**Compact air cylinder, 50 mm bore × 75 mm stroke, rear double clevis**

**Who and why**
- A large machine builder moves levers, clamps and flaps with air, in little space.
- We supply it under yearly price talks, with about 3% off expected each year.

**Performance**
- Double-acting: 1,178 N theoretical push at 0.6 MPa
- Filtered air up to 1.0 MPa; proof pressure 1.5 MPa; moves unloaded from 0.05 MPa
- 3 kg payload, run into both stroke ends at 500 mm/s
- 30 N side load at the rod tip, at full stroke
- 2 million double strokes between seal changes
- Indoors, 5 to 60 °C

**Must fit**
- Machine lug: 22 mm wide, 14 mm bore, 16 mm end radius; swing 15° each way
- Rod end: male M18 × 1.5
- Ports: two Rc 1/4 (ISO 7-1)
- Both end faces: four M8 threads on a 50 mm square, for other mountings
- Fixings for two magnet-operated switches, settable along the stroke; M3 screws, lugs up to 3 mm thick. The customer buys the switches.

**Limits**
- Pivot to rod tip, retracted: 195 mm
- Across, with switch fixings but no switches: 90 × 75 mm
- Mass: 1.7 kg

**Service and marking**
- Moving seals can be changed with common workshop tools.
- A label area of at least 23 × 9.5 mm

**Business**
- 20,000 a year
- Other strokes must need no new forming tools.
- Factory cost: €24

Processes and suppliers are open.

# The design

### What the air and the payload do

A 50 mm bore gives 1,963 mm² behind the piston. With a 20 mm rod, 1,649 mm² is left in front.

- Push is 1,178 N at 0.6 MPa and 1,963 N at 1.0 MPa.
- Pull is 990 N and 1,649 N.
- Bringing 3.4 kg (payload, piston and rod) to 0.5 m/s within 10 mm takes 3.4 × 0.5² / (2 × 0.01) = 43 N, so force is ample.

The end blow is the hard case. The energy is ½ × 3.42 × 0.5² = 0.43 J. If the metal yields elastically by 0.1 mm, the peak is 2 × 0.43 / 0.0001 = 8.6 kN. I design for 9 kN, an estimate still to be tested. The 0.1 mm is a guess: half of it would double the peak, and any net push of the air adds to it. The give at both ends must be worked out before release.

### Fitting the stroke into 195 mm

The clevis takes 28 mm. The rod end takes 33.5 mm: 28.5 mm of M18 end and 5 mm of spanner flats.

| Choice | Option | At the brief's limits | Result |
|---|---|---|---|
| Body | Tube, two caps, tie rods | Caps about 20 mm thick for the ports: 28 + 135 + 33.5 = 196.5 mm; adds caps and tie rods | Over length, more pieces |
| Body | Solid block, blind bore | About 0.58 kg of bore chips; the hone can't run out at the closed end | Too costly |
| Body | Extrusion open at both ends | 115.5 mm body, 177 mm in all | Chosen |
| Rear closure | Plate and second retaining ring | Fits, but adds a ring and a groove | Loses on cost |
| Rear closure | Plate swaged in | 6.5 mm deep, no fastener | Chosen |
| Stroke ends | Rubber bumpers | Fit, but add two pieces | Lose on cost |
| Stroke ends | Metal on metal | No added pieces | Chosen; louder |

### One deep side for the ports

An R 1/4 fitting enters up to 11 mm, so each port is 12 mm deep. With 2 mm of wall over the bore, its face lies 39 mm from the axis. A square body that deep would be 78 mm, over the 75 mm limit. I keep 64 mm square and add one 7 mm ridge.

The other three faces are sunk by 3 mm and carry switch rails. The wall under them is 4 mm over the bore.

The ports lie 12 mm from the rear face and 16 mm from the front. The front port's 13.6 mm run-out thus clears the eased edge of the ring groove by 1.35 mm. Where it overlaps the collar's seat, its floor is only 1.0 mm thick. Taken as a flat disc at proof pressure, it sees 0.75 × 1.5 × 6.8² / 1.0² = 52 MPa, which 6063-T6 bears, as it yields near 170 MPa.

Each port feeds its chamber through a 3.5 mm drilling. At full speed the air passes at 1,963 × 500 / 9.6 mm² = 102 m/s.

### Guiding a long rod in a short cylinder

The collar's 4 mm inner boss dips into a recess in the piston, which makes room for a 10 mm bushing. Without it, the bushing would shrink to about 6 mm. The wear ring sits near the piston's rear.

At full stroke the two guides are 15 mm apart, and the tip is 121 mm ahead of the bushing. A 30 N side load puts 30 × 120.7 / 15.05 = 241 N on the wear ring and 271 N on the bushing: about 1.2 and 1.4 MPa. The price is tip wander: 0.1 mm of play at the wear ring becomes 0.8 mm at the tip.

### Where the blows go

**Rear.** The piston's 32 mm boss strikes the rear plate. A 32 mm pad on the clevis backs the plate at that spot, to spare the swaged lip. The pad stands 0.04 mm proud. Step depth, plate thickness and pad height are each held to ±0.02 mm. With all three at their worst limits a 0.02 mm gap could remain. How far the clevis's 7 mm base bends under 9 kN, stiffened by its ears, isn't worked out. Beyond 0.04 mm the lip would share the blow. So the bend has to be calculated, and the pad raised or the limits narrowed until the nip exceeds it even at the worst limits; then this needs an endurance test.

**Rear, without the clevis.** Other mountings, at the front too, would leave the swaged lip to take the blows, and the air could then throw the rear plate out. Each cylinder ordered without the clevis is therefore to leave us with a backing plate on its rear face, held by four M8 × 25 screws. This plate isn't in the model yet. It is milled from C45, 64 mm square and 12 mm thick, and its 32 mm pad has the height and limits of the clevis's pad. If one diagonal between the screws carried the whole 9 kN, the plate would see 104 MPa and bend by 9,000 × 70.7³ / (48 × 206,000 × 9,216) = 0.035 mm. That is less than the pad's 0.04 mm, but the screws' stretch comes on top, and the worst limits could leave a gap here too, so this pad needs the same correction. A rear mounting goes over the backing plate, on screws 12 mm longer.

**Front.** The piston strikes the collar's boss, and a retaining ring holds the collar. The body's 5 mm rim sees 9,000 / (π × 55 × 5), or 12 MPa allowing for the ring's opening. The collar's web is 6 mm thick, with R3 at the hub. Its root stress is estimated near 120 MPa, close to A380's fatigue strength of about 140 MPa. It must be recalculated with the notch and the final blow, the web thickened if need be, and it needs an endurance test.

**Pivot.** The 14 mm pin bends at 41 MPa under 1,963 N. If the whole 9 kN reached it, that would be 187 MPa, which C45 bears, with a yield of about 340 MPa.

### Materials and processes at 20,000 a year

| Piece | Material | Process | What it asks of the shape |
|---|---|---|---|
| Body | 6063-T6 | Extruded, bored, honed, hard anodised | Constant section |
| Rear plate | 6061-T6 | Turned, faced, anodised | Close thickness |
| Collar | A380 | Die-cast, turned | 4° draft on the boss; seats cut in one chucking |
| Bushing | Phosphor bronze | Turned | Bore allows for press-fit closure |
| Piston | 6061-T6 | Turned, drilled | Open grooves |
| Piston rod | C45 | Turned, ground, chromed | Thread reliefs |
| Clevis | Cast iron | Sand-cast, milled, reamed | 1° draft, 1.5 mm stock on the ears |
| Clevis pin | C45 | Turned, drilled, ground, zinc plated | Plain cylinder |
| Backing plate (accessory) | C45 | Milled, drilled, blackened | Close pad height |
| Switch spacer | PA6-GF30 | Injection moulded | 1° draft |
| Rail nut | C10C | Cold-headed, trimmed, tapped | Round head and neck |
| Label | PET | Die-cut | Flat blank |

The cost aim settles the extrusion, the swaged plate and the castings. A steel block for the clevis would weigh about 1.4 kg, for a piece of some 0.3 kg. Aluminium would save about 0.2 kg there, but the mass limit doesn't call for it.

### Bought parts and air lines

Bought are the NBR seals and O-rings, acetal wear ring, ferrite magnet ring, DIN 472 retaining ring, rod nut, screws, washers and split pins. NBR and acetal suit 5 to 60 °C. The piston seal has a round crown squeezed by 10%, to keep friction low at 0.05 MPa.

There are no cables. Both hoses leave from one side. At 15° of swing the front port moves about 35 mm to either side, so its hose needs that slack both ways.

### Closing it up, and opening it again

1. Swage the rear plate into the body with its O-ring.
2. Put the small O-ring on the rod and screw the piston on with thread locker. Fit magnet, seal and wear ring, and slide the set in from the front.
3. Fit the collar with bushing and seals, then the retaining ring.
4. Bolt on the clevis or, if the cylinder is ordered without it, the backing plate.
5. Fit switch sets, rod nut, label, pin, washers and split pins.

For service, take off the rod nut and the retaining ring. Collar, rod and piston then come out with all moving seals.

### Check against the brief

- **Push, 50 mm bore, 75 mm stroke:** met; 1,178 N.
- **1.0 MPa working, 1.5 MPa proof:** met by calculation: at proof, 52 MPa in the thinnest wall, and at most 1.5 × 2,124 = 3.2 kN on each end, which puts about 43 MPa on the collar's root and, even with no help from the pad, 20 MPa of shear on the swaged lip; proof test to follow.
- **Moving from 0.05 MPa:** to be tested; on the return stroke only 82 N is there to beat seal friction.
- **3 kg at 500 mm/s:** to be worked out as above, then tested; the collar's root and the swaged lip are the weak spots.
- **30 N side load:** met; 1.4 MPa at most on the guides, where bronze and acetal bear over 10 MPa. Their wear belongs to the life test.
- **2 million double strokes; 5 to 60 °C:** to be tested.
- **Lug and swing:** met; a 16 mm lug end clears the clevis by 4 mm.
- **M18 end, Rc 1/4 ports, M8 patterns:** met in size. The cylinder must never run with neither the clevis nor the backing plate on its rear face, as the air could then throw the rear plate out; the instructions must say so. The backing plate is an accessory still to be drawn, and the model shows the clevis in its place.
- **Switch fixings:** met for 3 mm lugs. The rail nut's neck wall is only 0.5 mm, so the screws must not be overtightened; their torque is still to be set. Switching through the wall is to be tested.
- **Pivot to tip:** met; 177 mm.
- **Across:** met; 79 × 66 mm over screw heads and pin.
- **Mass:** met on an estimate of 1.4 to 1.5 kg; to be weighed.
- **Seal change:** met for moving seals. The swaged rear plate and its O-ring can't be replaced.
- **Label area:** met; 26 × 10.8 mm.
- **Volume and other strokes:** met; only the lengths of body and rod change.
- **€24:** not costed. Served by the extrusion, swaged plate, castings and metal stops. Quotes for every piece are needed, and the yearly 3% has no source yet.

design.py (build123d, millimetres) builds the pieces and their assembly, and ends with product, the parts list, where each made piece names the folder of its shop programs. Its other words: bodies: what moves as one, the first standing still; joins: how the copies of a body hold; joints: a tree, each at 0 in the pose drawn; flexible: thin and springy; stops: copies that meet at the end of a range; order: each copy with the way it comes from, and how far; show: about six seconds of the product at work; stands: false if it is held, hung or bolted down; mounted: what a wall, door or bench holds; set: formed after fitting; part_of: the larger machine; yearly: how many are made in a year; spec: the ratings, loads, sizes and flows of such a product; drives: what moves each axis; tools: tool points with their payload; tolerances: datums, sizes and fits that matter, by piece.

FILE: design.py
"""Compact double-acting air cylinder, 50 bore x 75 stroke, with male rod end and rear double clevis."""
from math import cos, pi, radians, sin, tan

from build123d import *


# ---- Ratings
BORE, ROD_D, STROKE = 50, 20, 75
WORKING_MPA, MAX_MPA = 0.6, 1.0
TOP_SPEED, PAYLOAD_KG = 500, 3

# ---- Broken edges and small lead-ins
EDGE = 0.3

# ---- Body: the extruded section
SIDE = 64
CORNER = 3
BODY_L = 40.5 + STROKE
SINK, SINK_W = 3, 34  # three faces are sunk between the corner lobes, with 45 degree flanks
DIE_R, RAIL_R = 0.4, 0.2
RAIL_W, RAIL_GAP, RAIL_WALL = 8, 4.3, 1.1  # T-slot for the M3 rail nuts
RIDGE_H, RIDGE_W, RIDGE_FOOT = 7, 19, 25  # port ridge
BOLT_PITCH = 50  # mounting face: 4 x M8 on a 50 square, at both ends
BOLT_D, BOLT_P, BOLT_CORE, BOLT_TAP, BOLT_SINK = 8, 1.25, 6.8, 15, 8.6

# ---- Body: what is machined in it
BORE_HONED = BORE + 0.04  # H9 once it is hard anodised
SEAT_D = 52  # seats of collar and rear plate
RECESS_D, RECESS_H = 55, 1.5  # rear recess, which centres the clevis
SWAGE = 1  # lip that is swaged over the rear plate's chamfer; the clevis's pad keeps the piston's blow off it
COLLAR_DEPTH = 13.5  # front face to the collar's step
RING_RIM, RING_GROOVE_D, RING_GROOVE_W = 5, 55, 2.15  # groove for a DIN 472 ring 52 x 2, which asks for a rim of 4.5
LEAD_IN, LEAD_L = 0.5, 1.4  # 20 degree lead-ins, wider than the free seals
EASE, EASE_L = 0.4, 0.7  # 30 degree edges that an O-ring is pushed past
PORT_D, PORT_P = 13.157, 1.337  # ISO 7-1 Rc 1/4, drawn at its gauge diameter, without the 1 : 16 taper
PORT_REAR, PORT_FRONT = 12, 16
PORT_CORE, PORT_DEPTH, PORT_SINK = 11.3, 12, 13.8  # takes the longest R 1/4 end, which enters 11
PORT_THREAD, RUNOUT_D = 7.3, 13.6  # full thread (ISO 7-1 asks for 6.7), then a free run-out for the tap's lead and the fitting's nose
FEED_D, FEED_OFF = 3.5, 2.5  # drilling from each port into its chamber; the rear one's distance from the end wall
STEP_L, GALLERY_W = 0.8, 3.8  # behind the collar's step, the front drilling opens into a gallery that the piston seal passes untouched

# ---- Static seals: O-rings of 1.5 cord, squeezed by 23%
CORD, GLAND_H, GLAND_W = 1.5, 1.15, 2
TUBE_GASKET_ID, PISTON_GASKET_ID = 49, 10  # each is stretched a little in its groove
PLUG_D = SEAT_D - 0.1  # collar and rear plate slip into their anodised seats
GLAND_D = SEAT_D - 2 * GLAND_H

# ---- Rear plate
PLATE_T, PLATE_GLAND = 5, 1.9

# ---- Collar, bushing, rod seal, retaining ring
COLLAR_T, COLLAR_GLAND = 6.3, 2.1
HUB_D, HUB_H, HUB_R = 32, COLLAR_DEPTH - COLLAR_T, 3  # flush with the body's front face
BOSS_D, BOSS_H = 30, 4  # inner boss: carries the bushing and stops the piston
POCKET_D, POCKET_H = 46, 0.3  # inside the rim the web keeps its tight cast skin; it takes the piston's blow
COLLAR_DRAFT, COLLAR_R = 4, 1
STEP_EDGE = 0.15  # the rim's rear edge is only just broken, as it bears on the body's narrow step
ROD_HOLE = 20.5
BUSH_D, BUSH_L, BUSH_PRESS, BUSH_SUNK = 23, 10, 0.07, 0.3
BUSH_BORE = ROD_D + 0.06  # closes to the rod's nominal size at the tightest as it is pressed in
CUP_D, CUP_W, CUP_LIP = 26, 4, 0.35  # U-cup 20 x 26 x 4; each lip is drawn as free
CUP_GROOVE_W, CUP_WALL = 4.5, 1.5
RING_T, RING_B, RING_LUG, RING_EYE, RING_PLAY = 2, 4.7, 6.7, 2.5, 0.1  # DIN 472 52 x 2
RING_OPEN = 48  # degrees between its eyes, so that pliers can close it to enter the seat

# ---- Piston, its wear ring, seal and magnet
PISTON_D = BORE - 0.6  # the wear ring keeps its lands off the bore
PISTON_L = 20
STOP_D, STOP_H = 32, 1  # rear boss, which stops on the rear plate
RELIEF_D, RELIEF_L = 47, 2.5  # the rear end is stepped down to let the air in
CAVE_D, CAVE_H = 32, 3.5  # takes the collar's boss at full stroke
WEAR_AT, WEAR_ID, WEAR_GROOVE_W = 4.7, 46.9, 4.1  # ISO 10766 housing 50 x 46.9 x 4, as far behind the bushing as it can lie
WEAR_D, WEAR_W, WEAR_SPLIT = BORE - 0.06, 3.9, 2
SEAL_AT, SEAL_ID, SEAL_GROOVE_W = 10, 42, 3.15
SEAL_W, SEAL_H, SEAL_WAIST = 2.8, 4.45, 1.8  # as free; the bore squeezes it by 10%
MAGNET_AT, MAGNET_ID, MAGNET_GROOVE_W = 14.5, 42, 4.15
MAGNET_D, MAGNET_W, MAGNET_SPLIT = 49, 4, 1
KEY_D, KEY_H, KEY_PITCH = 4.2, 3.5, 38  # two holes for a spanner with 4 mm pins

# ---- Piston rod and nut
ROD_GROUND = ROD_D - 0.07  # f8 once it is chromed
ROD_OUT = 33.5  # front face to tip, retracted
END_D, END_P, END_L, END_THREAD = 18, 1.5, 28.5, 26  # rod end M18 x 1.5
END_NECK = 15.8
FLATS, FLATS_D, FLATS_L, RAMP = 17, 19, 5, 30  # for a 17 spanner, behind them the seal's ramp
PILOT_D, PILOT_L, PILOT_PLAY = 12.5, 2, 0.03  # centres the piston
STUD_D, STUD_P, STUD_THREAD = 12, 1.25, 12.2
STUD_NECK = PILOT_D - 2 * GLAND_H  # the thread's relief is also the piston gasket's groove
STUD_L = PILOT_L + GLAND_W + STUD_THREAD
NUT_AF, NUT_T, NUT_BACK, NUT_TURN = 27, 11, 1, 4

# ---- Clevis and pin
BASE_T = 7
PIVOT = 28  # rear face to pin
EAR_R, EARS_OUT, EARS_GAP = 14, 43.8, 22.3  # 44 -0.1/-0.3 over the ears; the gap takes a 22 wide bracket
EAR_FOOT, EAR_STOCK, EAR_ROOT_R = 8, 1.5, 0.5  # the ears are milled down to EAR_FOOT, which leaves a ledge
CAST_DRAFT, CAST_R, CAST_CORNER_R, CAST_EDGE_R = 1, 3, 1.2, 0.8
SPIGOT_D, SPIGOT_H = RECESS_D - 0.1, 1.2
PAD_D, PAD_NIP = STOP_D, 0.04  # backs the rear plate where the piston strikes; the screws spring the plate onto its step by the nip
NIP_BAND = 0.02  # plus or minus, on each of the three sizes that set the nip: the step's depth, the plate's thickness, the pad's height
BOLT_CLEAR, BOLT_L = 9, 20
PIN_D, PIN_L, PIN_CHAMFER = 14, 66, 0.8
PIN_GROUND = PIN_D - 0.07  # d9 once it is plated
COTTER_D, COTTER_L, COTTER_PITCH, COTTER_TURN = 4, 25, 55, -5  # ISO 1234 split pins 4 x 25
COTTER_WIRE = 3.6  # over both legs
WASHER_ID, WASHER_D, WASHER_T = 15, 30, 2.5

# ---- Switch mounting sets and label
SWITCH_AT = (22.5, 88)  # from the rear face
SPACER_L, SPACER_W, SPACER_H, SPACER_HOLE, SPACER_CHAMFER = 7.5, 6.5, 4, 4.2, 0.5
NOTCH_W, NOTCH_DEEP, NOTCH_FLOOR, NOTCH_R = 2.6, 0.5, 1.2, 0.3
TAB_L, TAB_W, TAB_H = 1.4, RAIL_GAP - 0.3, 0.8  # two tabs key the spacer in the rail
MOULD_DRAFT = 1
M3_D, M3_P, M3_L, M3_WASHER_T, M3_SPRING_T = 3, 0.5, 8, 0.5, 1  # with no switch, the tip stays 0.5 off the rail's floor
RAIL_NUT_D, RAIL_NUT_AF, RAIL_NUT_T, RAIL_NUT_R = 9, 5.5, 1.5, 0.2  # its head lies under the lips
RAIL_NECK_D, RAIL_NECK_H = 4, 4.5  # its neck rises into the spacer, so that the screw enters it by 2.9 over the thickest lug
LABEL_L, LABEL_W, LABEL_WRAP, LABEL_T, LABEL_R, LABEL_AT = 26, 7.5, 3, 0.1, 1, 56  # blank; it wraps onto the body's corner

# ---- Worked out from the sizes above
HALF = SIDE / 2
AXIS_Z = PIN_L / 2
PORT_FACE = HALF + RIDGE_H
REAR_WALL = RECESS_H + PLATE_T
FRONT_WALL = BODY_L - COLLAR_DEPTH
RING_FRONT = BODY_L - RING_RIM
RING_BACK = RING_FRONT - RING_GROOVE_W
GALLERY_D = BORE + 2 * (LEAD_IN + EASE)
GALLERY_FRONT = FRONT_WALL - STEP_L
GALLERY_BACK = GALLERY_FRONT - GALLERY_W
BORE_END = GALLERY_BACK - EASE_L - LEAD_L
PORTS = (PORT_REAR, BODY_L - PORT_FRONT)
FEEDS = (REAR_WALL + FEED_OFF, GALLERY_BACK + GALLERY_W / 2)
PAD_H = RECESS_H + PAD_NIP
COLLAR_NOSE = COLLAR_T + HUB_H
BUSH_SHOULDER = BUSH_L + BUSH_SUNK - BOSS_H
CUP_FRONT = COLLAR_NOSE - CUP_WALL
CAVE_FLOOR = PISTON_L - CAVE_H
PISTON_THREAD = CAVE_FLOOR - PILOT_L - GLAND_W - 0.1
ROD_AT = REAR_WALL + CAVE_FLOOR
ROD_L = BODY_L + ROD_OUT - ROD_AT
ROD_SHOULDER = ROD_L - END_L
FLATS_AT = ROD_SHOULDER - FLATS_L
LABEL_FOLD = HALF - CORNER - DIE_R * tan(radians(45 / 2))
PUSH_AREA, PULL_AREA = pi / 4 * BORE**2, pi / 4 * (BORE**2 - ROD_D**2)

ON_BASE = (Align.CENTER, Align.CENTER, Align.MIN)
UNDER_TOP = (Align.CENTER, Align.CENTER, Align.MAX)


def half_section(*corners):
    """A face of (radius, z) corners, to be revolved about Z."""
    with BuildSketch(Plane.XZ) as section:
        with BuildLine():
            Polyline(*corners, close=True)
        make_face()
    return section.sketch


def lobed_square(sunk_faces):
    """The outline that body and clevis share. The faces are sunk in turn from -X by way of -Y."""
    floor = HALF - SINK
    with BuildSketch() as outline:
        Rectangle(SIDE, SIDE)
        chamfer(outline.vertices(), CORNER)
        with PolarLocations(0, sunk_faces, start_angle=180, angular_range=90 * sunk_faces):
            Polygon((floor, SINK_W / 2), (floor, -SINK_W / 2), (HALF, -SINK_W / 2 - SINK), (HALF, SINK_W / 2 + SINK), align=None, mode=Mode.SUBTRACT)
    return outline.sketch


def body_outline():
    """The outside of the extrusion: three switch rails, and the port ridge toward +Y."""
    with BuildSketch() as rail:
        Rectangle(SINK, RAIL_W, align=(Align.MIN, Align.CENTER))
        Rectangle(SINK - RAIL_WALL, RAIL_W - 2 * RAIL_WALL, align=(Align.MIN, Align.CENTER), mode=Mode.SUBTRACT)
        Rectangle(SINK, RAIL_GAP, align=(Align.MIN, Align.CENTER), mode=Mode.SUBTRACT)
        fillet(rail.vertices().filter_by(lambda corner: corner.X > 0.01), RAIL_R)
    with BuildSketch() as outline:
        add(lobed_square(3))
        Polygon((RIDGE_FOOT / 2, HALF), (RIDGE_W / 2, PORT_FACE), (-RIDGE_W / 2, PORT_FACE), (-RIDGE_FOOT / 2, HALF), align=None)
        fillet(outline.vertices(), DIE_R)
        with PolarLocations(HALF - SINK, 3, start_angle=180, angular_range=270):
            add(rail.sketch)
    return outline.sketch


def make_body(recess=RECESS_H, lip=SWAGE):
    """Rear face on z = 0. Before it is swaged, its recess is shallower and it has no lip."""
    seat, bore, step = SEAT_D / 2, BORE_HONED / 2, BORE / 2 + LEAD_IN
    mouth = [(seat - lip, recess), (seat, recess + lip)] if lip else [(seat + LEAD_IN, recess), (seat, recess + LEAD_L)]
    with BuildPart() as body:
        extrude(body_outline(), BODY_L)
        # Recess, rear seat, bore and collar seat
        revolve(half_section(
            (0, 0), (RECESS_D / 2 + EDGE, 0), (RECESS_D / 2, EDGE), (RECESS_D / 2, recess), *mouth, (seat, REAR_WALL), (bore, REAR_WALL),
            (bore, BORE_END), (step, BORE_END + LEAD_L), (step, FRONT_WALL), (seat, FRONT_WALL), (seat, BODY_L - LEAD_L), (seat + LEAD_IN, BODY_L), (0, BODY_L),
        ), Axis.Z, mode=Mode.SUBTRACT)
        # Ring groove and gallery; their rear edges are eased, as the seals pass them
        for wall, d, back, width in ((seat, RING_GROOVE_D, RING_BACK, RING_GROOVE_W), (step, GALLERY_D, GALLERY_BACK, GALLERY_W)):
            with Locations((0, 0, back)):
                Cylinder(d / 2, width, align=ON_BASE, mode=Mode.SUBTRACT)
                Cone(wall, wall + EASE, EASE_L, align=UNDER_TOP, mode=Mode.SUBTRACT)
        # Mounting holes: extruded right through, tapped from both ends
        with GridLocations(BOLT_PITCH, BOLT_PITCH, 2, 2):
            Cylinder(BOLT_CORE / 2, BODY_L, align=ON_BASE, mode=Mode.SUBTRACT)
        for face in (-Plane.XY, Plane.XY.offset(BODY_L)):
            with Locations(face), GridLocations(BOLT_PITCH, BOLT_PITCH, 2, 2):
                CounterSinkHole(BOLT_D / 2, BOLT_SINK / 2, BOLT_TAP, 90)
        # Ports, their run-outs, and their drillings into the chambers
        for port, feed in zip(PORTS, FEEDS):
            with Locations(Plane((0, PORT_FACE, port), z_dir=(0, 1, 0))):
                CounterSinkHole(PORT_D / 2, PORT_SINK / 2, PORT_THREAD, 90)
                with Locations((0, 0, -PORT_DEPTH)):
                    Cylinder(RUNOUT_D / 2, PORT_DEPTH - PORT_THREAD, align=ON_BASE, mode=Mode.SUBTRACT)
            with Locations(Plane((0, PORT_FACE, feed), z_dir=(0, 1, 0))):
                Hole(FEED_D / 2, PORT_FACE - bore + 1)
    return body.part


def cut_groove(bottom_d, outer_d, start, width):
    """Cuts a square groove round the piece that is being built."""
    revolve(half_section((bottom_d / 2, start), (outer_d / 2, start), (outer_d / 2, start + width), (bottom_d / 2, start + width)), Axis.Z, mode=Mode.SUBTRACT)


def make_rear_plate():
    """Outer face on z = 0; the body is swaged into its large chamfer."""
    with BuildPart() as plate:
        Cylinder(PLUG_D / 2, PLATE_T, align=ON_BASE)
        chamfer(plate.edges().sort_by(Axis.Z)[0], SWAGE)
        chamfer(plate.edges().sort_by(Axis.Z)[-1], EDGE)
        cut_groove(GLAND_D, SEAT_D, PLATE_GLAND, GLAND_W)
    return plate.part


def collar_section(stock=0):
    """Half section of the collar. With stock on the faces that are turned, it is the die casting, drafted from the flange's front."""
    lean, side = tan(radians(COLLAR_DRAFT)), tan(radians(COLLAR_DRAFT / 2)) if stock else 0
    hub, boss, pocket, rim, hole = HUB_D / 2 + stock, BOSS_D / 2, POCKET_D / 2, PLUG_D / 2 + stock, ROD_HOLE / 2 - stock
    nose, front, tail = COLLAR_NOSE + stock, COLLAR_T + stock, -BOSS_H - stock
    hub_root = (hub + HUB_H * side, front)
    boss_root = (boss + (BOSS_H + POCKET_H) * lean, POCKET_H)
    with BuildSketch() as section:
        Polygon((hole + (nose - tail) * side, tail), (boss - stock * lean, tail), boss_root, (pocket - 2 * POCKET_H, POCKET_H), (pocket + 2 * stock, -stock),
                (rim, -stock), (rim + COLLAR_T * side, front), hub_root, (hub, nose), (hole, nose), align=None)
        fillet(section.vertices().sort_by_distance(boss_root)[0], COLLAR_R)
        fillet(section.vertices().sort_by_distance(hub_root)[0], HUB_R - stock)
    return Plane.XZ * section.sketch


def make_collar():
    """The face that bears on the body's step lies on z = 0; the hub points to the front."""
    hole, seat = ROD_HOLE / 2, BUSH_D / 2
    with BuildPart() as collar:
        revolve(collar_section(), Axis.Z)
        chamfer(collar.edges().filter_by(GeomType.CIRCLE).group_by(SortBy.RADIUS)[-1].sort_by(Axis.Z)[0], STEP_EDGE)
        chamfer(collar.edges().filter_by(GeomType.CIRCLE).group_by(SortBy.RADIUS)[-1].sort_by(Axis.Z)[-1], EDGE)
        chamfer(collar.faces().sort_by(Axis.Z)[-1].outer_wire().edges(), EDGE)
        cut_groove(GLAND_D, SEAT_D, COLLAR_GLAND, GLAND_W)
        with Locations(-Plane.XY.offset(-BOSS_H)):
            CounterSinkHole(seat, seat + EDGE, BUSH_L + BUSH_SUNK, 90)
        with Locations(Plane.XY.offset(COLLAR_NOSE)):
            CounterSinkHole(hole, hole + EDGE, CUP_WALL, 90)
        with Locations((0, 0, CUP_FRONT)):
            Cylinder(CUP_D / 2, CUP_GROOVE_W, align=UNDER_TOP, mode=Mode.SUBTRACT)
    return collar.part


def make_bushing():
    with BuildPart() as bushing:
        Cylinder((BUSH_D + BUSH_PRESS) / 2, BUSH_L, align=ON_BASE)
        Hole(BUSH_BORE / 2)
        chamfer(bushing.edges().filter_by(GeomType.CIRCLE), EDGE)
    return bushing.part


def piston_bore():
    """(radius, z) from the front face down to the thread: the recess, then the bore for the rod's pilot and O-ring."""
    cave, pilot = CAVE_D / 2, PILOT_D / 2
    return [(cave + EDGE, PISTON_L), (cave, PISTON_L - EDGE), (cave, CAVE_FLOOR),
            (pilot + EASE, CAVE_FLOOR), (pilot, CAVE_FLOOR - EASE_L), (pilot, PISTON_THREAD), (STUD_D / 2, PISTON_THREAD)]


def make_piston():
    """Rear stop face on z = 0."""
    with BuildPart() as piston:
        Cylinder(STOP_D / 2, STOP_H, align=ON_BASE)
        with Locations((0, 0, STOP_H)):
            Cylinder(RELIEF_D / 2, RELIEF_L, align=ON_BASE)
        with Locations((0, 0, STOP_H + RELIEF_L)):
            Cylinder(PISTON_D / 2, PISTON_L - STOP_H - RELIEF_L, align=ON_BASE)
        chamfer(piston.edges().filter_by(GeomType.CIRCLE).group_by(SortBy.RADIUS)[-1], EDGE)
        cut_groove(WEAR_ID, BORE, WEAR_AT, WEAR_GROOVE_W)
        cut_groove(SEAL_ID, BORE, SEAL_AT, SEAL_GROOVE_W)
        cut_groove(MAGNET_ID, BORE, MAGNET_AT, MAGNET_GROOVE_W)
        revolve(half_section((0, PISTON_L), *piston_bore(), (STUD_D / 2, EDGE), (STUD_D / 2 + EDGE, 0), (0, 0)), Axis.Z, mode=Mode.SUBTRACT)
        with Locations(-Plane.XY.offset(STOP_H)), GridLocations(KEY_PITCH, 0, 2, 1):
            Hole(KEY_D / 2, KEY_H)
    return piston.part


def rod_section():
    """The rod's (radius, z) outline from the piston's stud to the tip, without the two thread reliefs."""
    slide, pilot = ROD_GROUND / 2, (PILOT_D - PILOT_PLAY) / 2
    ramp = (slide - FLATS_D / 2) / tan(radians(RAMP))
    stud_tip, end_tip = 0.7 * STUD_P, 0.7 * END_P
    return [
        (STUD_D / 2 - stud_tip, -STUD_L), (STUD_D / 2, stud_tip - STUD_L), (STUD_D / 2, -PILOT_L - EDGE),
        (pilot, -PILOT_L), (pilot, 0), (slide - EDGE, 0), (slide, EDGE),
        (slide, FLATS_AT - ramp), (FLATS_D / 2, FLATS_AT), (FLATS_D / 2, ROD_SHOULDER), (END_D / 2, ROD_SHOULDER),
        (END_D / 2, ROD_L - end_tip), (END_D / 2 - end_tip, ROD_L),
    ]


def make_piston_rod():
    """The shoulder that the piston seats on lies on z = 0."""
    with BuildPart() as rod:
        revolve(half_section((0, -STUD_L), *rod_section(), (0, ROD_L)), Axis.Z)
        cut_groove(STUD_NECK, ROD_D, -PILOT_L - GLAND_W, GLAND_W)
        cut_groove(END_NECK, ROD_D, ROD_SHOULDER, END_L - END_THREAD)
        with Locations((0, 0, FLATS_AT)), PolarLocations(FLATS / 2, 2):
            Box(ROD_D, ROD_D, FLATS_L, align=(Align.MIN, Align.CENTER, Align.MIN), mode=Mode.SUBTRACT)
    return rod.part


def clevis_casting():
    """Base plate and ears as they leave the sand, from the mounting face z = 0 up. The pin lies along X."""
    draft = radians(CAST_DRAFT)
    top = PIVOT + EAR_R
    tangent = (EAR_R * cos(draft), PIVOT + EAR_R * sin(draft))
    root = tangent[0] + tangent[1] * tan(draft)
    inner, outer, lean = EARS_GAP / 2 - EAR_STOCK, EARS_OUT / 2 + EAR_STOCK, top * tan(draft)
    with BuildPart() as casting:
        with BuildSketch(Plane.YZ):
            with BuildLine():
                Polyline((-tangent[0], tangent[1]), (-root, 0), (root, 0), tangent)
                ThreePointArc(tangent, (0, top), (-tangent[0], tangent[1]))
            make_face()
        extrude(amount=HALF, both=True)
        with BuildSketch(Plane.XZ):
            Polygon((inner - lean, 0), (outer + lean, 0), (outer, top + 1), (inner, top + 1), align=None)
            mirror(about=Plane.YZ)
        extrude(amount=HALF, both=True, mode=Mode.INTERSECT)
        with BuildSketch() as base:
            add(lobed_square(4))
            fillet(base.vertices(), CAST_CORNER_R)
        extrude(amount=BASE_T, taper=CAST_DRAFT)
        deck = casting.faces().filter_by(Plane.XY).sort_by(Axis.Z)[-1]
        fillet([edge for foot in deck.inner_wires() for edge in foot.edges()], CAST_R)
        fillet(casting.faces().filter_by(Plane.XY).sort_by(Axis.Z)[-1].outer_wire().edges(), CAST_EDGE_R)
    return casting.part


def make_clevis():
    with BuildPart() as clevis:
        add(clevis_casting())
        # Spigot, and the pad on it
        Cylinder(SPIGOT_D / 2, SPIGOT_H, align=UNDER_TOP)
        chamfer(clevis.edges().sort_by(Axis.Z)[0], EDGE)
        Cylinder(PAD_D / 2, PAD_H, align=UNDER_TOP)
        # The gap and the ears' outer faces
        with BuildSketch(Plane.XZ) as cuts:
            with Locations((0, EAR_FOOT)):
                Rectangle(EARS_GAP, SIDE, align=(Align.CENTER, Align.MIN))
                with GridLocations(EARS_OUT + EARS_GAP, 0, 2, 1):
                    Rectangle(EARS_GAP, SIDE, align=(Align.CENTER, Align.MIN))
            fillet(cuts.vertices(), EAR_ROOT_R)
        extrude(amount=HALF, both=True, mode=Mode.SUBTRACT)
        for side in (1, -1):
            with Locations(Plane((side * EARS_OUT / 2, 0, PIVOT), z_dir=(side, 0, 0))):
                CounterSinkHole(PIN_D / 2, PIN_D / 2 + EDGE, EARS_OUT / 2, 90)
        with Locations((0, 0, BASE_T)), GridLocations(BOLT_PITCH, BOLT_PITCH, 2, 2):
            Hole(BOLT_CLEAR / 2)
    return clevis.part


def make_clevis_pin():
    with BuildPart() as pin:
        Cylinder(PIN_GROUND / 2, PIN_L)
        chamfer(pin.edges().filter_by(GeomType.CIRCLE), PIN_CHAMFER)
        with Locations(Plane.XZ), GridLocations(0, COTTER_PITCH, 1, 2):
            Hole(COTTER_D / 2)
    return pin.part


def make_switch_spacer():
    """Stands on the rail's lips at z = 0, with the rail along X."""
    with BuildPart() as spacer:
        with BuildSketch():
            Rectangle(SPACER_L, SPACER_W)
        extrude(amount=SPACER_H, taper=MOULD_DRAFT)
        chamfer(spacer.edges().group_by(Axis.Z)[-1].filter_by(Axis.X), SPACER_CHAMFER)
        with BuildPart(mode=Mode.SUBTRACT) as notches:
            with BuildSketch(Plane.XY.offset(NOTCH_FLOOR)), GridLocations(SPACER_L, 0, 2, 1):
                Rectangle(2 * NOTCH_DEEP, NOTCH_W)
            extrude(amount=SPACER_H, taper=-MOULD_DRAFT)
            fillet(notches.edges(), NOTCH_R)
        with BuildSketch(), GridLocations(SPACER_L - TAB_L, 0, 2, 1):
            Rectangle(TAB_L, TAB_W)
        extrude(amount=TAB_H, dir=(0, 0, -1), taper=MOULD_DRAFT)
        Hole(SPACER_HOLE / 2)
    return spacer.part


def rail_nut_section():
    """Half section of the rail nut as it is headed."""
    head, neck = RAIL_NUT_D / 2, RAIL_NECK_D / 2
    with BuildSketch() as section:
        Polygon((0, -RAIL_NUT_T), (head, -RAIL_NUT_T), (head, 0), (neck, 0), (neck, RAIL_NECK_H), (0, RAIL_NECK_H), align=None)
        fillet(section.vertices().filter_by(lambda corner: corner.X > 0.01), RAIL_NUT_R)
    return Plane.XZ * section.sketch


def make_rail_nut():
    """The face that bears under the rail's lips lies on z = 0, with the rail along X."""
    with BuildPart() as nut:
        revolve(rail_nut_section(), Axis.Z)
        Box(2 * RAIL_NUT_D, RAIL_NUT_AF, 2 * RAIL_NUT_D, mode=Mode.INTERSECT)
        Hole(M3_D / 2)
    return nut.part


def make_label():
    """Lies on z = 0 toward -Y, and folds down over the corner's 45 degree edge at y = 0."""
    with BuildPart() as label:
        with BuildSketch(Plane.YZ):
            with BuildLine():
                flat = Line((-LABEL_W, 0), (0, 0))
                fold = JernArc(flat @ 1, flat % 1, DIE_R, -45)
                PolarLine(fold @ 1, LABEL_WRAP, -45)
                offset(amount=LABEL_T, side=Side.LEFT)
            make_face()
        extrude(amount=LABEL_L / 2, both=True)
        across = label.edges().filter_by(lambda edge: abs(edge.length - LABEL_T) < 0.001).sort_by(Axis.Y)
        fillet(across[:2] + across[-2:], LABEL_R)
    return label.part


# ---- Bought parts

def make_o_ring(groove_d):
    """Stretched onto the floor of its groove."""
    with BuildPart() as ring:
        Torus((groove_d + CORD) / 2, CORD / 2)
    return ring.part


def make_rod_seal():
    """U-cup with its heel on z = 0 and its lips toward -Z, the pressure."""
    inner, outer, lip = ROD_D / 2, CUP_D / 2, 0.8
    with BuildPart() as seal:
        revolve(half_section(
            (inner + 0.1, 0), (inner + 0.1, -CUP_W / 2), (inner - CUP_LIP, -CUP_W), (inner - CUP_LIP + lip, -CUP_W), ((inner + outer) / 2, -0.6 * CUP_W),
            (outer + CUP_LIP - lip, -CUP_W), (outer + CUP_LIP, -CUP_W), (outer, -CUP_W / 2), (outer, 0),
        ), Axis.Z)
    return seal.part


def make_piston_seal():
    """A wide foot, hollow flanks for grease, and a round crown."""
    with BuildPart() as seal:
        with BuildSketch(Plane.XZ):
            with Locations((SEAL_ID / 2, 0)):
                Rectangle(SEAL_H / 3, SEAL_W, align=(Align.MIN, Align.CENTER))
            with Locations(((SEAL_ID + SEAL_H) / 2, 0)):
                SlotOverall(SEAL_H, SEAL_WAIST)
        revolve(axis=Axis.Z)
    return seal.part


def make_split_ring(bore, outside, width, split):
    """Wear ring or magnet ring, open toward +X."""
    with BuildPart() as ring:
        Cylinder(outside / 2, width)
        Hole(bore / 2)
        Box(outside, split, width, align=(Align.MIN, Align.CENTER, Align.CENTER), mode=Mode.SUBTRACT)
    return ring.part


def make_retaining_ring():
    """As it sits in its groove, open toward +Y."""
    outer, taper, spread = RING_GROOVE_D / 2, 1.4, SIDE * tan(radians(RING_OPEN / 2))
    with BuildPart() as ring:
        with BuildSketch():
            Circle(outer)
            with Locations((0, taper)):
                Circle(outer - RING_B + taper, mode=Mode.SUBTRACT)
            Polygon((0, 0), (spread, SIDE), (-spread, SIDE), align=None, mode=Mode.SUBTRACT)
            with PolarLocations(outer - RING_LUG / 2 + EDGE, 2, start_angle=90 - RING_OPEN / 2, angular_range=RING_OPEN, endpoint=True):
                Circle(RING_LUG / 2)
                Circle(RING_EYE / 2, mode=Mode.SUBTRACT)
            Circle(outer, mode=Mode.INTERSECT)
        extrude(amount=RING_T)
    return ring.part


def make_rod_nut():
    flat, corner = NUT_AF / 2 - 0.3, NUT_AF / 2 / cos(radians(30))
    drop = (corner - flat) * tan(radians(30))
    with BuildPart() as nut:
        with BuildSketch():
            RegularPolygon(NUT_AF / 2, 6, major_radius=False, rotation=30)
        extrude(amount=NUT_T)
        revolve(half_section((0, 0), (flat, 0), (corner + 0.1, drop), (corner + 0.1, NUT_T - drop), (flat, NUT_T), (0, NUT_T)), Axis.Z, mode=Mode.INTERSECT)
        for face in (-Plane.XY, Plane.XY.offset(NUT_T)):
            with Locations(face):
                CounterSinkHole(END_D / 2, END_D / 2 + 0.5, NUT_T, 90)
    return nut.part


def make_cap_screw(head_d=13, head_h=8, key=6, key_depth=4.4):
    with BuildPart() as screw:
        Cylinder(head_d / 2, head_h, align=ON_BASE)
        fillet(screw.edges().sort_by(Axis.Z)[-1], 0.8)
        fillet(screw.edges().sort_by(Axis.Z)[0], 0.4)
        Cylinder(BOLT_D / 2, BOLT_L, align=UNDER_TOP)
        chamfer(screw.edges().sort_by(Axis.Z)[0], 0.6)
        with BuildSketch(Plane.XY.offset(head_h)):
            RegularPolygon(key / 2, 6, major_radius=False)
        extrude(amount=-key_depth, mode=Mode.SUBTRACT)
        with Locations((0, 0, head_h)):
            Cone(key / 2 - 0.1, key / 2 + 0.7, 0.6, align=UNDER_TOP, mode=Mode.SUBTRACT)
    return screw.part


def make_pan_screw(head_d=5.6, head_h=2.4, cross=3, cross_w=0.7, cross_depth=1.5):
    with BuildPart() as screw:
        Cylinder(head_d / 2, head_h, align=ON_BASE)
        fillet(screw.edges().sort_by(Axis.Z)[-1], 1.3)
        Cylinder(M3_D / 2, M3_L, align=UNDER_TOP)
        chamfer(screw.edges().sort_by(Axis.Z)[0], 0.35)
        with BuildSketch(Plane.XY.offset(head_h)):
            Rectangle(cross, cross_w)
            Rectangle(cross_w, cross)
        extrude(amount=-cross_depth, mode=Mode.SUBTRACT)
    return screw.part


def make_washer(bore, outside, thickness, rounded=0):
    with BuildPart() as washer:
        Cylinder(outside / 2, thickness, align=ON_BASE)
        if rounded:
            fillet(washer.edges().sort_by(Axis.Z)[-1], rounded)
        Hole(bore / 2)
    return washer.part


def make_spring_washer(bore=3.1, outside=5.6, split=0.4):
    """Pressed flat."""
    with BuildPart() as washer:
        add(make_washer(bore, outside, M3_SPRING_T))
        Box(outside, split, M3_SPRING_T, align=(Align.MIN, Align.CENTER, Align.MIN), mode=Mode.SUBTRACT)
    return washer.part


def make_split_pin(neck_r=8, neck=36, through=11, curl_r=6, curl=125):
    """Half-round wire along Y through the clevis pin's hole: the eye toward -Y, one leg straight, the other bent over the hole's edge."""
    wire_r, slit, shoulder = COTTER_WIRE / 2, 0.03, 1.5 - PIN_D / 2
    with BuildPart() as pin:
        with BuildLine() as path:
            straight = Line((slit, COTTER_L - PIN_D / 2), (slit, shoulder))
            first = JernArc(straight @ 1, straight % 1, neck_r, neck)
            eye = JernArc(first @ 1, first % 1, (first @ 1).X / cos(radians(neck)), -180 - 2 * neck)
            second = JernArc(eye @ 1, eye % 1, neck_r, neck)
            back = PolarLine(second @ 1, through, 90)
            JernArc(back @ 1, back % 1, curl_r, curl)
        with BuildSketch(Plane(straight @ 0, x_dir=(1, 0, 0), z_dir=(0, -1, 0))):
            Circle(wire_r)
            Rectangle(wire_r, 2 * wire_r, align=(Align.MIN, Align.CENTER), mode=Mode.INTERSECT)
        sweep(path=path.line)
    return pin.part


def on_axis(depth, turn=0):
    """On the rod's axis, so far in front of the body's rear face, with the piece's Z toward the rod's tip."""
    return Location((-depth, 0, AXIS_Z), (0, -90, turn))


def on_rail(depth, height):
    """On the near rail, so far above its lips, with the piece's Z outward."""
    return Location((-depth, -HALF - height, AXIS_Z), (90, 0, 0))


def on_pin(height, turn=0, flip=0):
    return Location((PIVOT, 0, AXIS_Z + height), (flip, 0, turn))


if __name__ == "__main__":
    rear = Location((0, 0, AXIS_Z), (0, 90, 0))
    tube_gasket, cap_screw, split_pin = make_o_ring(GLAND_D), make_cap_screw(), make_split_pin()
    pin_washer = make_washer(WASHER_ID, WASHER_D, WASHER_T, 0.8)
    rail_nut, spacer, pan_screw = make_rail_nut(), make_switch_spacer(), make_pan_screw()
    small_washer, spring_washer = make_washer(3.2, 7, M3_WASHER_T), make_spring_washer()
    assembly = Compound(children=[
        on_axis(0) * make_body(),  # Body-1
        on_axis(RECESS_H) * make_rear_plate(),  # Rear plate-1
        on_axis(RECESS_H + PLATE_GLAND + GLAND_W / 2) * tube_gasket,  # Tube gasket-1
        on_axis(FRONT_WALL) * make_collar(),  # Collar-1
        on_axis(FRONT_WALL + COLLAR_GLAND + GLAND_W / 2) * tube_gasket,  # Tube gasket-2
        on_axis(FRONT_WALL + BUSH_SHOULDER - BUSH_L) * make_bushing(),  # Bushing-1
        on_axis(FRONT_WALL + CUP_FRONT) * make_rod_seal(),  # Rod seal-1
        on_axis(FRONT_WALL + COLLAR_T + RING_PLAY) * make_retaining_ring(),  # Retaining ring-1
        on_axis(REAR_WALL) * make_piston(),  # Piston-1
        on_axis(REAR_WALL + WEAR_AT + WEAR_GROOVE_W / 2, 45) * make_split_ring(WEAR_ID, WEAR_D, WEAR_W, WEAR_SPLIT),  # Wear ring-1
        on_axis(REAR_WALL + SEAL_AT + SEAL_GROOVE_W / 2) * make_piston_seal(),  # Piston seal-1
        on_axis(REAR_WALL + MAGNET_AT + MAGNET_GROOVE_W / 2, 90) * make_split_ring(MAGNET_ID, MAGNET_D, MAGNET_W, MAGNET_SPLIT),  # Magnet ring-1
        on_axis(ROD_AT) * make_piston_rod(),  # Piston rod-1
        on_axis(ROD_AT - PILOT_L - GLAND_W / 2) * make_o_ring(STUD_NECK),  # Piston gasket-1
        on_axis(ROD_AT + ROD_L - NUT_BACK - NUT_T, -NUT_TURN) * make_rod_nut(),  # Rod nut-1
        rear * make_clevis(),  # Clevis-1
        *[rear * Pos(Z=BASE_T) * place * cap_screw for place in GridLocations(BOLT_PITCH, BOLT_PITCH, 2, 2)],  # Cap screw
        on_pin(0, COTTER_TURN) * make_clevis_pin(),  # Clevis pin-1
        on_pin(EARS_OUT / 2) * pin_washer,  # Pin washer-1
        on_pin((COTTER_WIRE - COTTER_PITCH) / 2 + WASHER_T, flip=180) * pin_washer,  # Pin washer-2
        *[on_pin(side * COTTER_PITCH / 2, COTTER_TURN) * split_pin for side in (1, -1)],  # Split pin
        *[on_rail(at, -RAIL_WALL) * rail_nut for at in SWITCH_AT],  # Rail nut
        *[on_rail(at, 0) * spacer for at in SWITCH_AT],  # Switch spacer
        *[on_rail(at, SPACER_H) * small_washer for at in SWITCH_AT],  # Switch washer
        *[on_rail(at, SPACER_H + M3_WASHER_T) * spring_washer for at in SWITCH_AT],  # Spring washer
        *[on_rail(at, SPACER_H + M3_WASHER_T + M3_SPRING_T) * pan_screw for at in SWITCH_AT],  # Switch screw
        Location((-LABEL_AT, LABEL_FOLD, AXIS_Z + HALF)) * make_label(),  # Label-1
    ])


def thread(male, d, pitch, start, end):
    return {"male": male, "d": d, "pitch": pitch, "from": [0, 0, start], "to": [0, 0, end]}


FRONT, REAR, UP, DOWN, NEAR = [-1, 0, 0], [1, 0, 0], [0, 0, 1], [0, 0, -1], [0, -1, 0]
COTTER_WAY = [sin(radians(COTTER_TURN)), -cos(radians(COTTER_TURN)), 0]
ROD_TIP = [-BODY_L - ROD_OUT, 0, AXIS_Z]


def pair(name):
    return [f"{name}-1", f"{name}-2"]


CAP_SCREWS = [f"Cap screw-{n}" for n in range(1, 5)]

# Supply: filtered air, 0.05 to 1.0 MPa, from the machine's five-port valve; its dump valve is the stop circuit.
# At 0.6 MPa the rear port extends the rod with 1178 N, and the front port retracts it with 990 N.
# There is no electric part: the switch rails carry only their mounting sets.
product = {
    "name": "Compact pneumatic cylinder, 50 x 75, double clevis",
    "yearly": 20000,
    "pieces": {
        "Body": {"folder": "body", "material": "aluminium 6063-T6", "finish": "#8f8a82 hard anodised aluminium", "set": True},
        "Rear plate": {"folder": "rear_plate", "material": "aluminium 6061-T6", "finish": "anodised aluminium"},
        "Collar": {"folder": "collar", "material": "aluminium A380", "finish": "silver paint"},
        "Bushing": {"folder": "bushing", "material": "phosphor bronze", "finish": "bronze"},
        "Piston": {"folder": "piston", "material": "aluminium 6061-T6", "finish": "aluminium",
                   "threads": [thread(False, STUD_D, STUD_P, 0, PISTON_THREAD)]},
        "Piston rod": {"folder": "piston_rod", "material": "steel C45", "finish": "chrome",
                       "threads": [thread(True, STUD_D, STUD_P, -STUD_L, STUD_THREAD - STUD_L), thread(True, END_D, END_P, ROD_L - END_THREAD, ROD_L)]},
        "Clevis": {"folder": "clevis", "material": "cast iron", "finish": "black paint"},
        "Clevis pin": {"folder": "clevis_pin", "material": "steel C45", "finish": "#a39d97 zinc steel"},
        "Switch spacer": {"folder": "switch_spacer", "material": "PA6-GF30", "finish": "black plastic"},
        "Rail nut": {"folder": "rail_nut", "material": "cold-heading steel C10C", "finish": "zinc steel",
                     "threads": [thread(False, M3_D, M3_P, -RAIL_NUT_T, RAIL_NECK_H)]},
        # The label is supplied flat, and takes its fold as it is stuck on
        "Label": {"folder": "label", "material": "PET", "finish": "#d8d6d2 plastic"},
        "Tube gasket": {"bought": f"ORING {TUBE_GASKET_ID}x{CORD}", "material": "rubber NBR", "finish": "black rubber"},
        "Piston gasket": {"bought": f"ORING {PISTON_GASKET_ID}x{CORD}", "material": "rubber NBR", "finish": "black rubber"},
        "Rod seal": {"bought": "pneumatic U-cup rod seal 20 x 26 x 4, NBR, 1 MPa", "material": "rubber NBR", "finish": "black rubber", "grams": 1},
        "Piston seal": {"bought": "double-acting pneumatic piston seal 50 x 42 x 2.8, NBR, 1 MPa", "material": "rubber NBR", "finish": "black rubber", "grams": 1.5},
        "Wear ring": {"bought": "split piston wear ring ISO 10766 50 x 46.9 x 4, acetal", "material": "acetal (POM)", "finish": "white plastic", "grams": 1.3, "flexible": True},
        # The magnet is mostly ferrite powder; the rubber only binds it
        "Magnet ring": {"bought": "split magnet ring 49 x 42 x 4, rubber-bonded ferrite", "material": "rubber NBR", "finish": "dark brown rubber", "grams": 7},
        "Retaining ring": {"bought": "internal retaining ring DIN 472 52 x 2, phosphated", "material": "spring steel", "finish": "blackened steel", "grams": 8.2, "flexible": True},
        # A jam nut: it stands loose on the thread until it is locked against the machine's rod eye, which isn't drawn
        "Rod nut": {"bought": "thin hexagon nut JIS B 1181 M18 x 1.5, nickel plated", "material": "steel", "finish": "#a59c8e nickel", "grams": 32,
                    "threads": [thread(False, END_D, END_P, 0, NUT_T)]},
        "Cap screw": {"bought": f"ISO4762 M{BOLT_D}x{BOLT_L}", "finish": "blackened steel"},  # tightened to 12 N m, with thread locker
        "Pin washer": {"bought": "plain washer JIS B 1256 15 x 30 x 2.5, zinc plated", "material": "steel", "finish": "#b5aca0 zinc steel", "grams": 10},
        "Split pin": {"bought": "split pin ISO 1234 4 x 25, zinc plated", "material": "steel", "finish": "#b5aca0 zinc steel", "grams": 2.6, "set": True},
        "Switch washer": {"bought": "ISO7089 M3", "material": "steel", "finish": "nickel"},
        "Spring washer": {"bought": "spring washer DIN 7980 M3, nickel plated", "material": "spring steel", "finish": "nickel", "grams": 0.1},
        "Switch screw": {"bought": f"ISO7045 M{M3_D}x{M3_L}", "material": "steel", "finish": "nickel"},
    },
    "bodies": {
        "pin": ["Clevis pin-1", *pair("Pin washer"), *pair("Split pin")],
        "cylinder": ["Body-1", "Rear plate-1", *pair("Tube gasket"), "Collar-1", "Bushing-1", "Rod seal-1", "Retaining ring-1", "Clevis-1", *CAP_SCREWS,
                     *pair("Rail nut"), *pair("Switch spacer"), *pair("Switch washer"), *pair("Spring washer"), *pair("Switch screw"), "Label-1"],
        "rod": ["Piston-1", "Wear ring-1", "Piston seal-1", "Magnet ring-1", "Piston rod-1", "Piston gasket-1", "Rod nut-1"],
    },
    "joins": [
        ["Body-1", "Rear plate-1", "stake"],  # swaged all round
        ["Bushing-1", "Collar-1", "press"],
        ["Piston-1", "Piston rod-1", "glue"],  # thread locker
        ["Label-1", "Body-1", "glue"],
    ],
    "joints": [
        {"name": "pivot", "type": "hinge", "on": "pin", "moves": "cylinder", "at": [PIVOT, 0, AXIS_Z], "axis": UP},
        {"name": "stroke", "type": "turn-slide", "on": "cylinder", "moves": "rod", "at": [-FRONT_WALL, 0, AXIS_Z], "axis": FRONT, "range": [0, STROKE]},
    ],
    "stops": [
        {"joint": "stroke.slide", "at": 0, "between": ["Piston-1", "Rear plate-1"]},
        {"joint": "stroke.slide", "at": STROKE, "between": ["Piston-1", "Collar-1"]},
    ],
    # Rated and peak are the push; the pull is 16% less, as the rod takes up part of the piston's face
    "drives": [{"joint": "stroke.slide", "by": ["Body-1", "Piston-1"], "rated": round(WORKING_MPA * PUSH_AREA), "peak": round(MAX_MPA * PUSH_AREA), "speed": TOP_SPEED}],
    "tools": [{"on": "Piston rod-1", "at": ROD_TIP, "payload_kg": PAYLOAD_KG}],
    # Seals, wear ring and magnet are stretched or folded into their grooves, and pliers close the retaining ring; the steps give only their way
    "order": [
        {"put": ["Body-1"]},
        {"group": "end plate", "steps": [{"put": ["Rear plate-1"]}, {"put": ["Tube gasket-1"], "from": FRONT, "travel": 10}]},
        {"put": ["@end plate"], "from": REAR, "travel": 15},
        {"group": "piston and rod", "steps": [
            {"put": ["Piston rod-1"]},
            {"put": ["Piston gasket-1"], "from": REAR, "travel": 25},
            {"put": ["Piston-1"], "from": REAR, "travel": 25},
            {"put": ["Magnet ring-1"], "from": FRONT, "travel": 15},
            {"put": ["Piston seal-1"], "from": REAR, "travel": 20},
            {"put": ["Wear ring-1"], "from": REAR, "travel": 15},
        ]},
        {"put": ["@piston and rod"], "from": FRONT, "travel": 120},
        {"group": "rod guide", "steps": [
            {"put": ["Collar-1"]},
            {"put": ["Bushing-1"], "from": REAR, "travel": 15},
            {"put": ["Rod seal-1"], "from": FRONT, "travel": 12},
            {"put": ["Tube gasket-2"], "from": REAR, "travel": 15},
        ]},
        {"put": ["@rod guide"], "from": FRONT, "travel": 60},
        {"put": ["Retaining ring-1"], "from": FRONT, "travel": 45},
        {"put": ["Clevis-1"], "from": REAR, "travel": 15},
        {"put": CAP_SCREWS, "from": REAR, "travel": 30},
        {"put": ["Rail nut-1"], "from": FRONT, "travel": 105},
        {"put": ["Rail nut-2"], "from": FRONT, "travel": 40},
        {"put": pair("Switch spacer"), "from": NEAR, "travel": 10},
        {"put": pair("Switch washer"), "from": NEAR, "travel": 10},
        {"put": pair("Spring washer"), "from": NEAR, "travel": 10},
        {"put": pair("Switch screw"), "from": NEAR, "travel": 15},
        {"put": ["Rod nut-1"], "from": FRONT, "travel": 20},
        {"put": ["Label-1"], "from": UP, "travel": 10},
        {"put": ["Clevis pin-1"], "from": UP, "travel": 70},
        {"put": ["Pin washer-1"], "from": UP, "travel": 20},
        {"put": ["Split pin-1"], "from": COTTER_WAY, "travel": 35},
        {"put": ["Pin washer-2"], "from": DOWN, "travel": 20},
        {"put": ["Split pin-2"], "from": COTTER_WAY, "travel": 35},
    ],
    "show": [
        {"move": {"stroke.slide": STROKE, "pivot": 15}, "seconds": 1.5},
        {"move": {"stroke.slide": 0, "pivot": 0}, "seconds": 1.2},
        {"move": {"stroke.slide": STROKE, "pivot": -15}, "seconds": 1.2},
        {"move": {"stroke.turn": 180}, "seconds": 0.9},
        {"move": {"stroke.slide": 0, "stroke.turn": 0, "pivot": 0}, "seconds": 1.2},
    ],
    # The nip of the clevis's pad, each size from its piece's face at z = 0; then the bushing's press and running fits
    "tolerances": {
        "Body": {"features": [{"at": [0, -(BORE + SEAT_D) / 4, REAR_WALL], "place": NIP_BAND}]},
        "Rear plate": {"features": [{"at": [0, 0, PLATE_T], "place": NIP_BAND}]},
        "Clevis": {"features": [{"at": [0, 0, -PAD_H], "place": NIP_BAND}]},
        "Collar": {"features": [{"at": [BUSH_D / 2, 0, 0], "size": "H7"}]},
        "Bushing": {"features": [{"at": [(BUSH_D + BUSH_PRESS) / 2, 0, BUSH_L / 2], "size": "h7"}, {"at": [BUSH_BORE / 2, 0, BUSH_L / 2], "size": "H7"}]},
    },
    "stands": False,
    "mounted": ["Clevis pin-1"],
    "part_of": "machine with an air-driven lever, clamp or flap",
    "spec": {
        "grams": 1400,
        "size": [192, None, PIN_L],
        "mates": [["Body-1", "Rc1/4"], ["Body-1", f"holes {BOLT_PITCH}"], ["Piston rod-1", f"M{END_D}x{END_P}"]],
        "loads": [{"in": "Body-1", "bar": 10 * MAX_MPA},
                  {"on": "Piston rod-1", "newtons": round(MAX_MPA * PUSH_AREA), "way": REAR, "at": ROD_TIP},
                  {"on": "Piston rod-1", "newtons": round(MAX_MPA * PULL_AREA), "way": FRONT, "at": ROD_TIP},
                  {"on": "Piston rod-1", "newtons": 10 * PAYLOAD_KG, "way": DOWN, "at": ROD_TIP}],
        # From each port into its chamber
        "flows": [{"of": "air", "bar": 10 * MAX_MPA, "in": [-port, PORT_FACE - 2, AXIS_Z], "out": [-feed, RELIEF_D / 2 + 0.7, AXIS_Z], "bore": FEED_D - 0.5}
                  for port, feed in zip(PORTS, FEEDS)],
    },
}
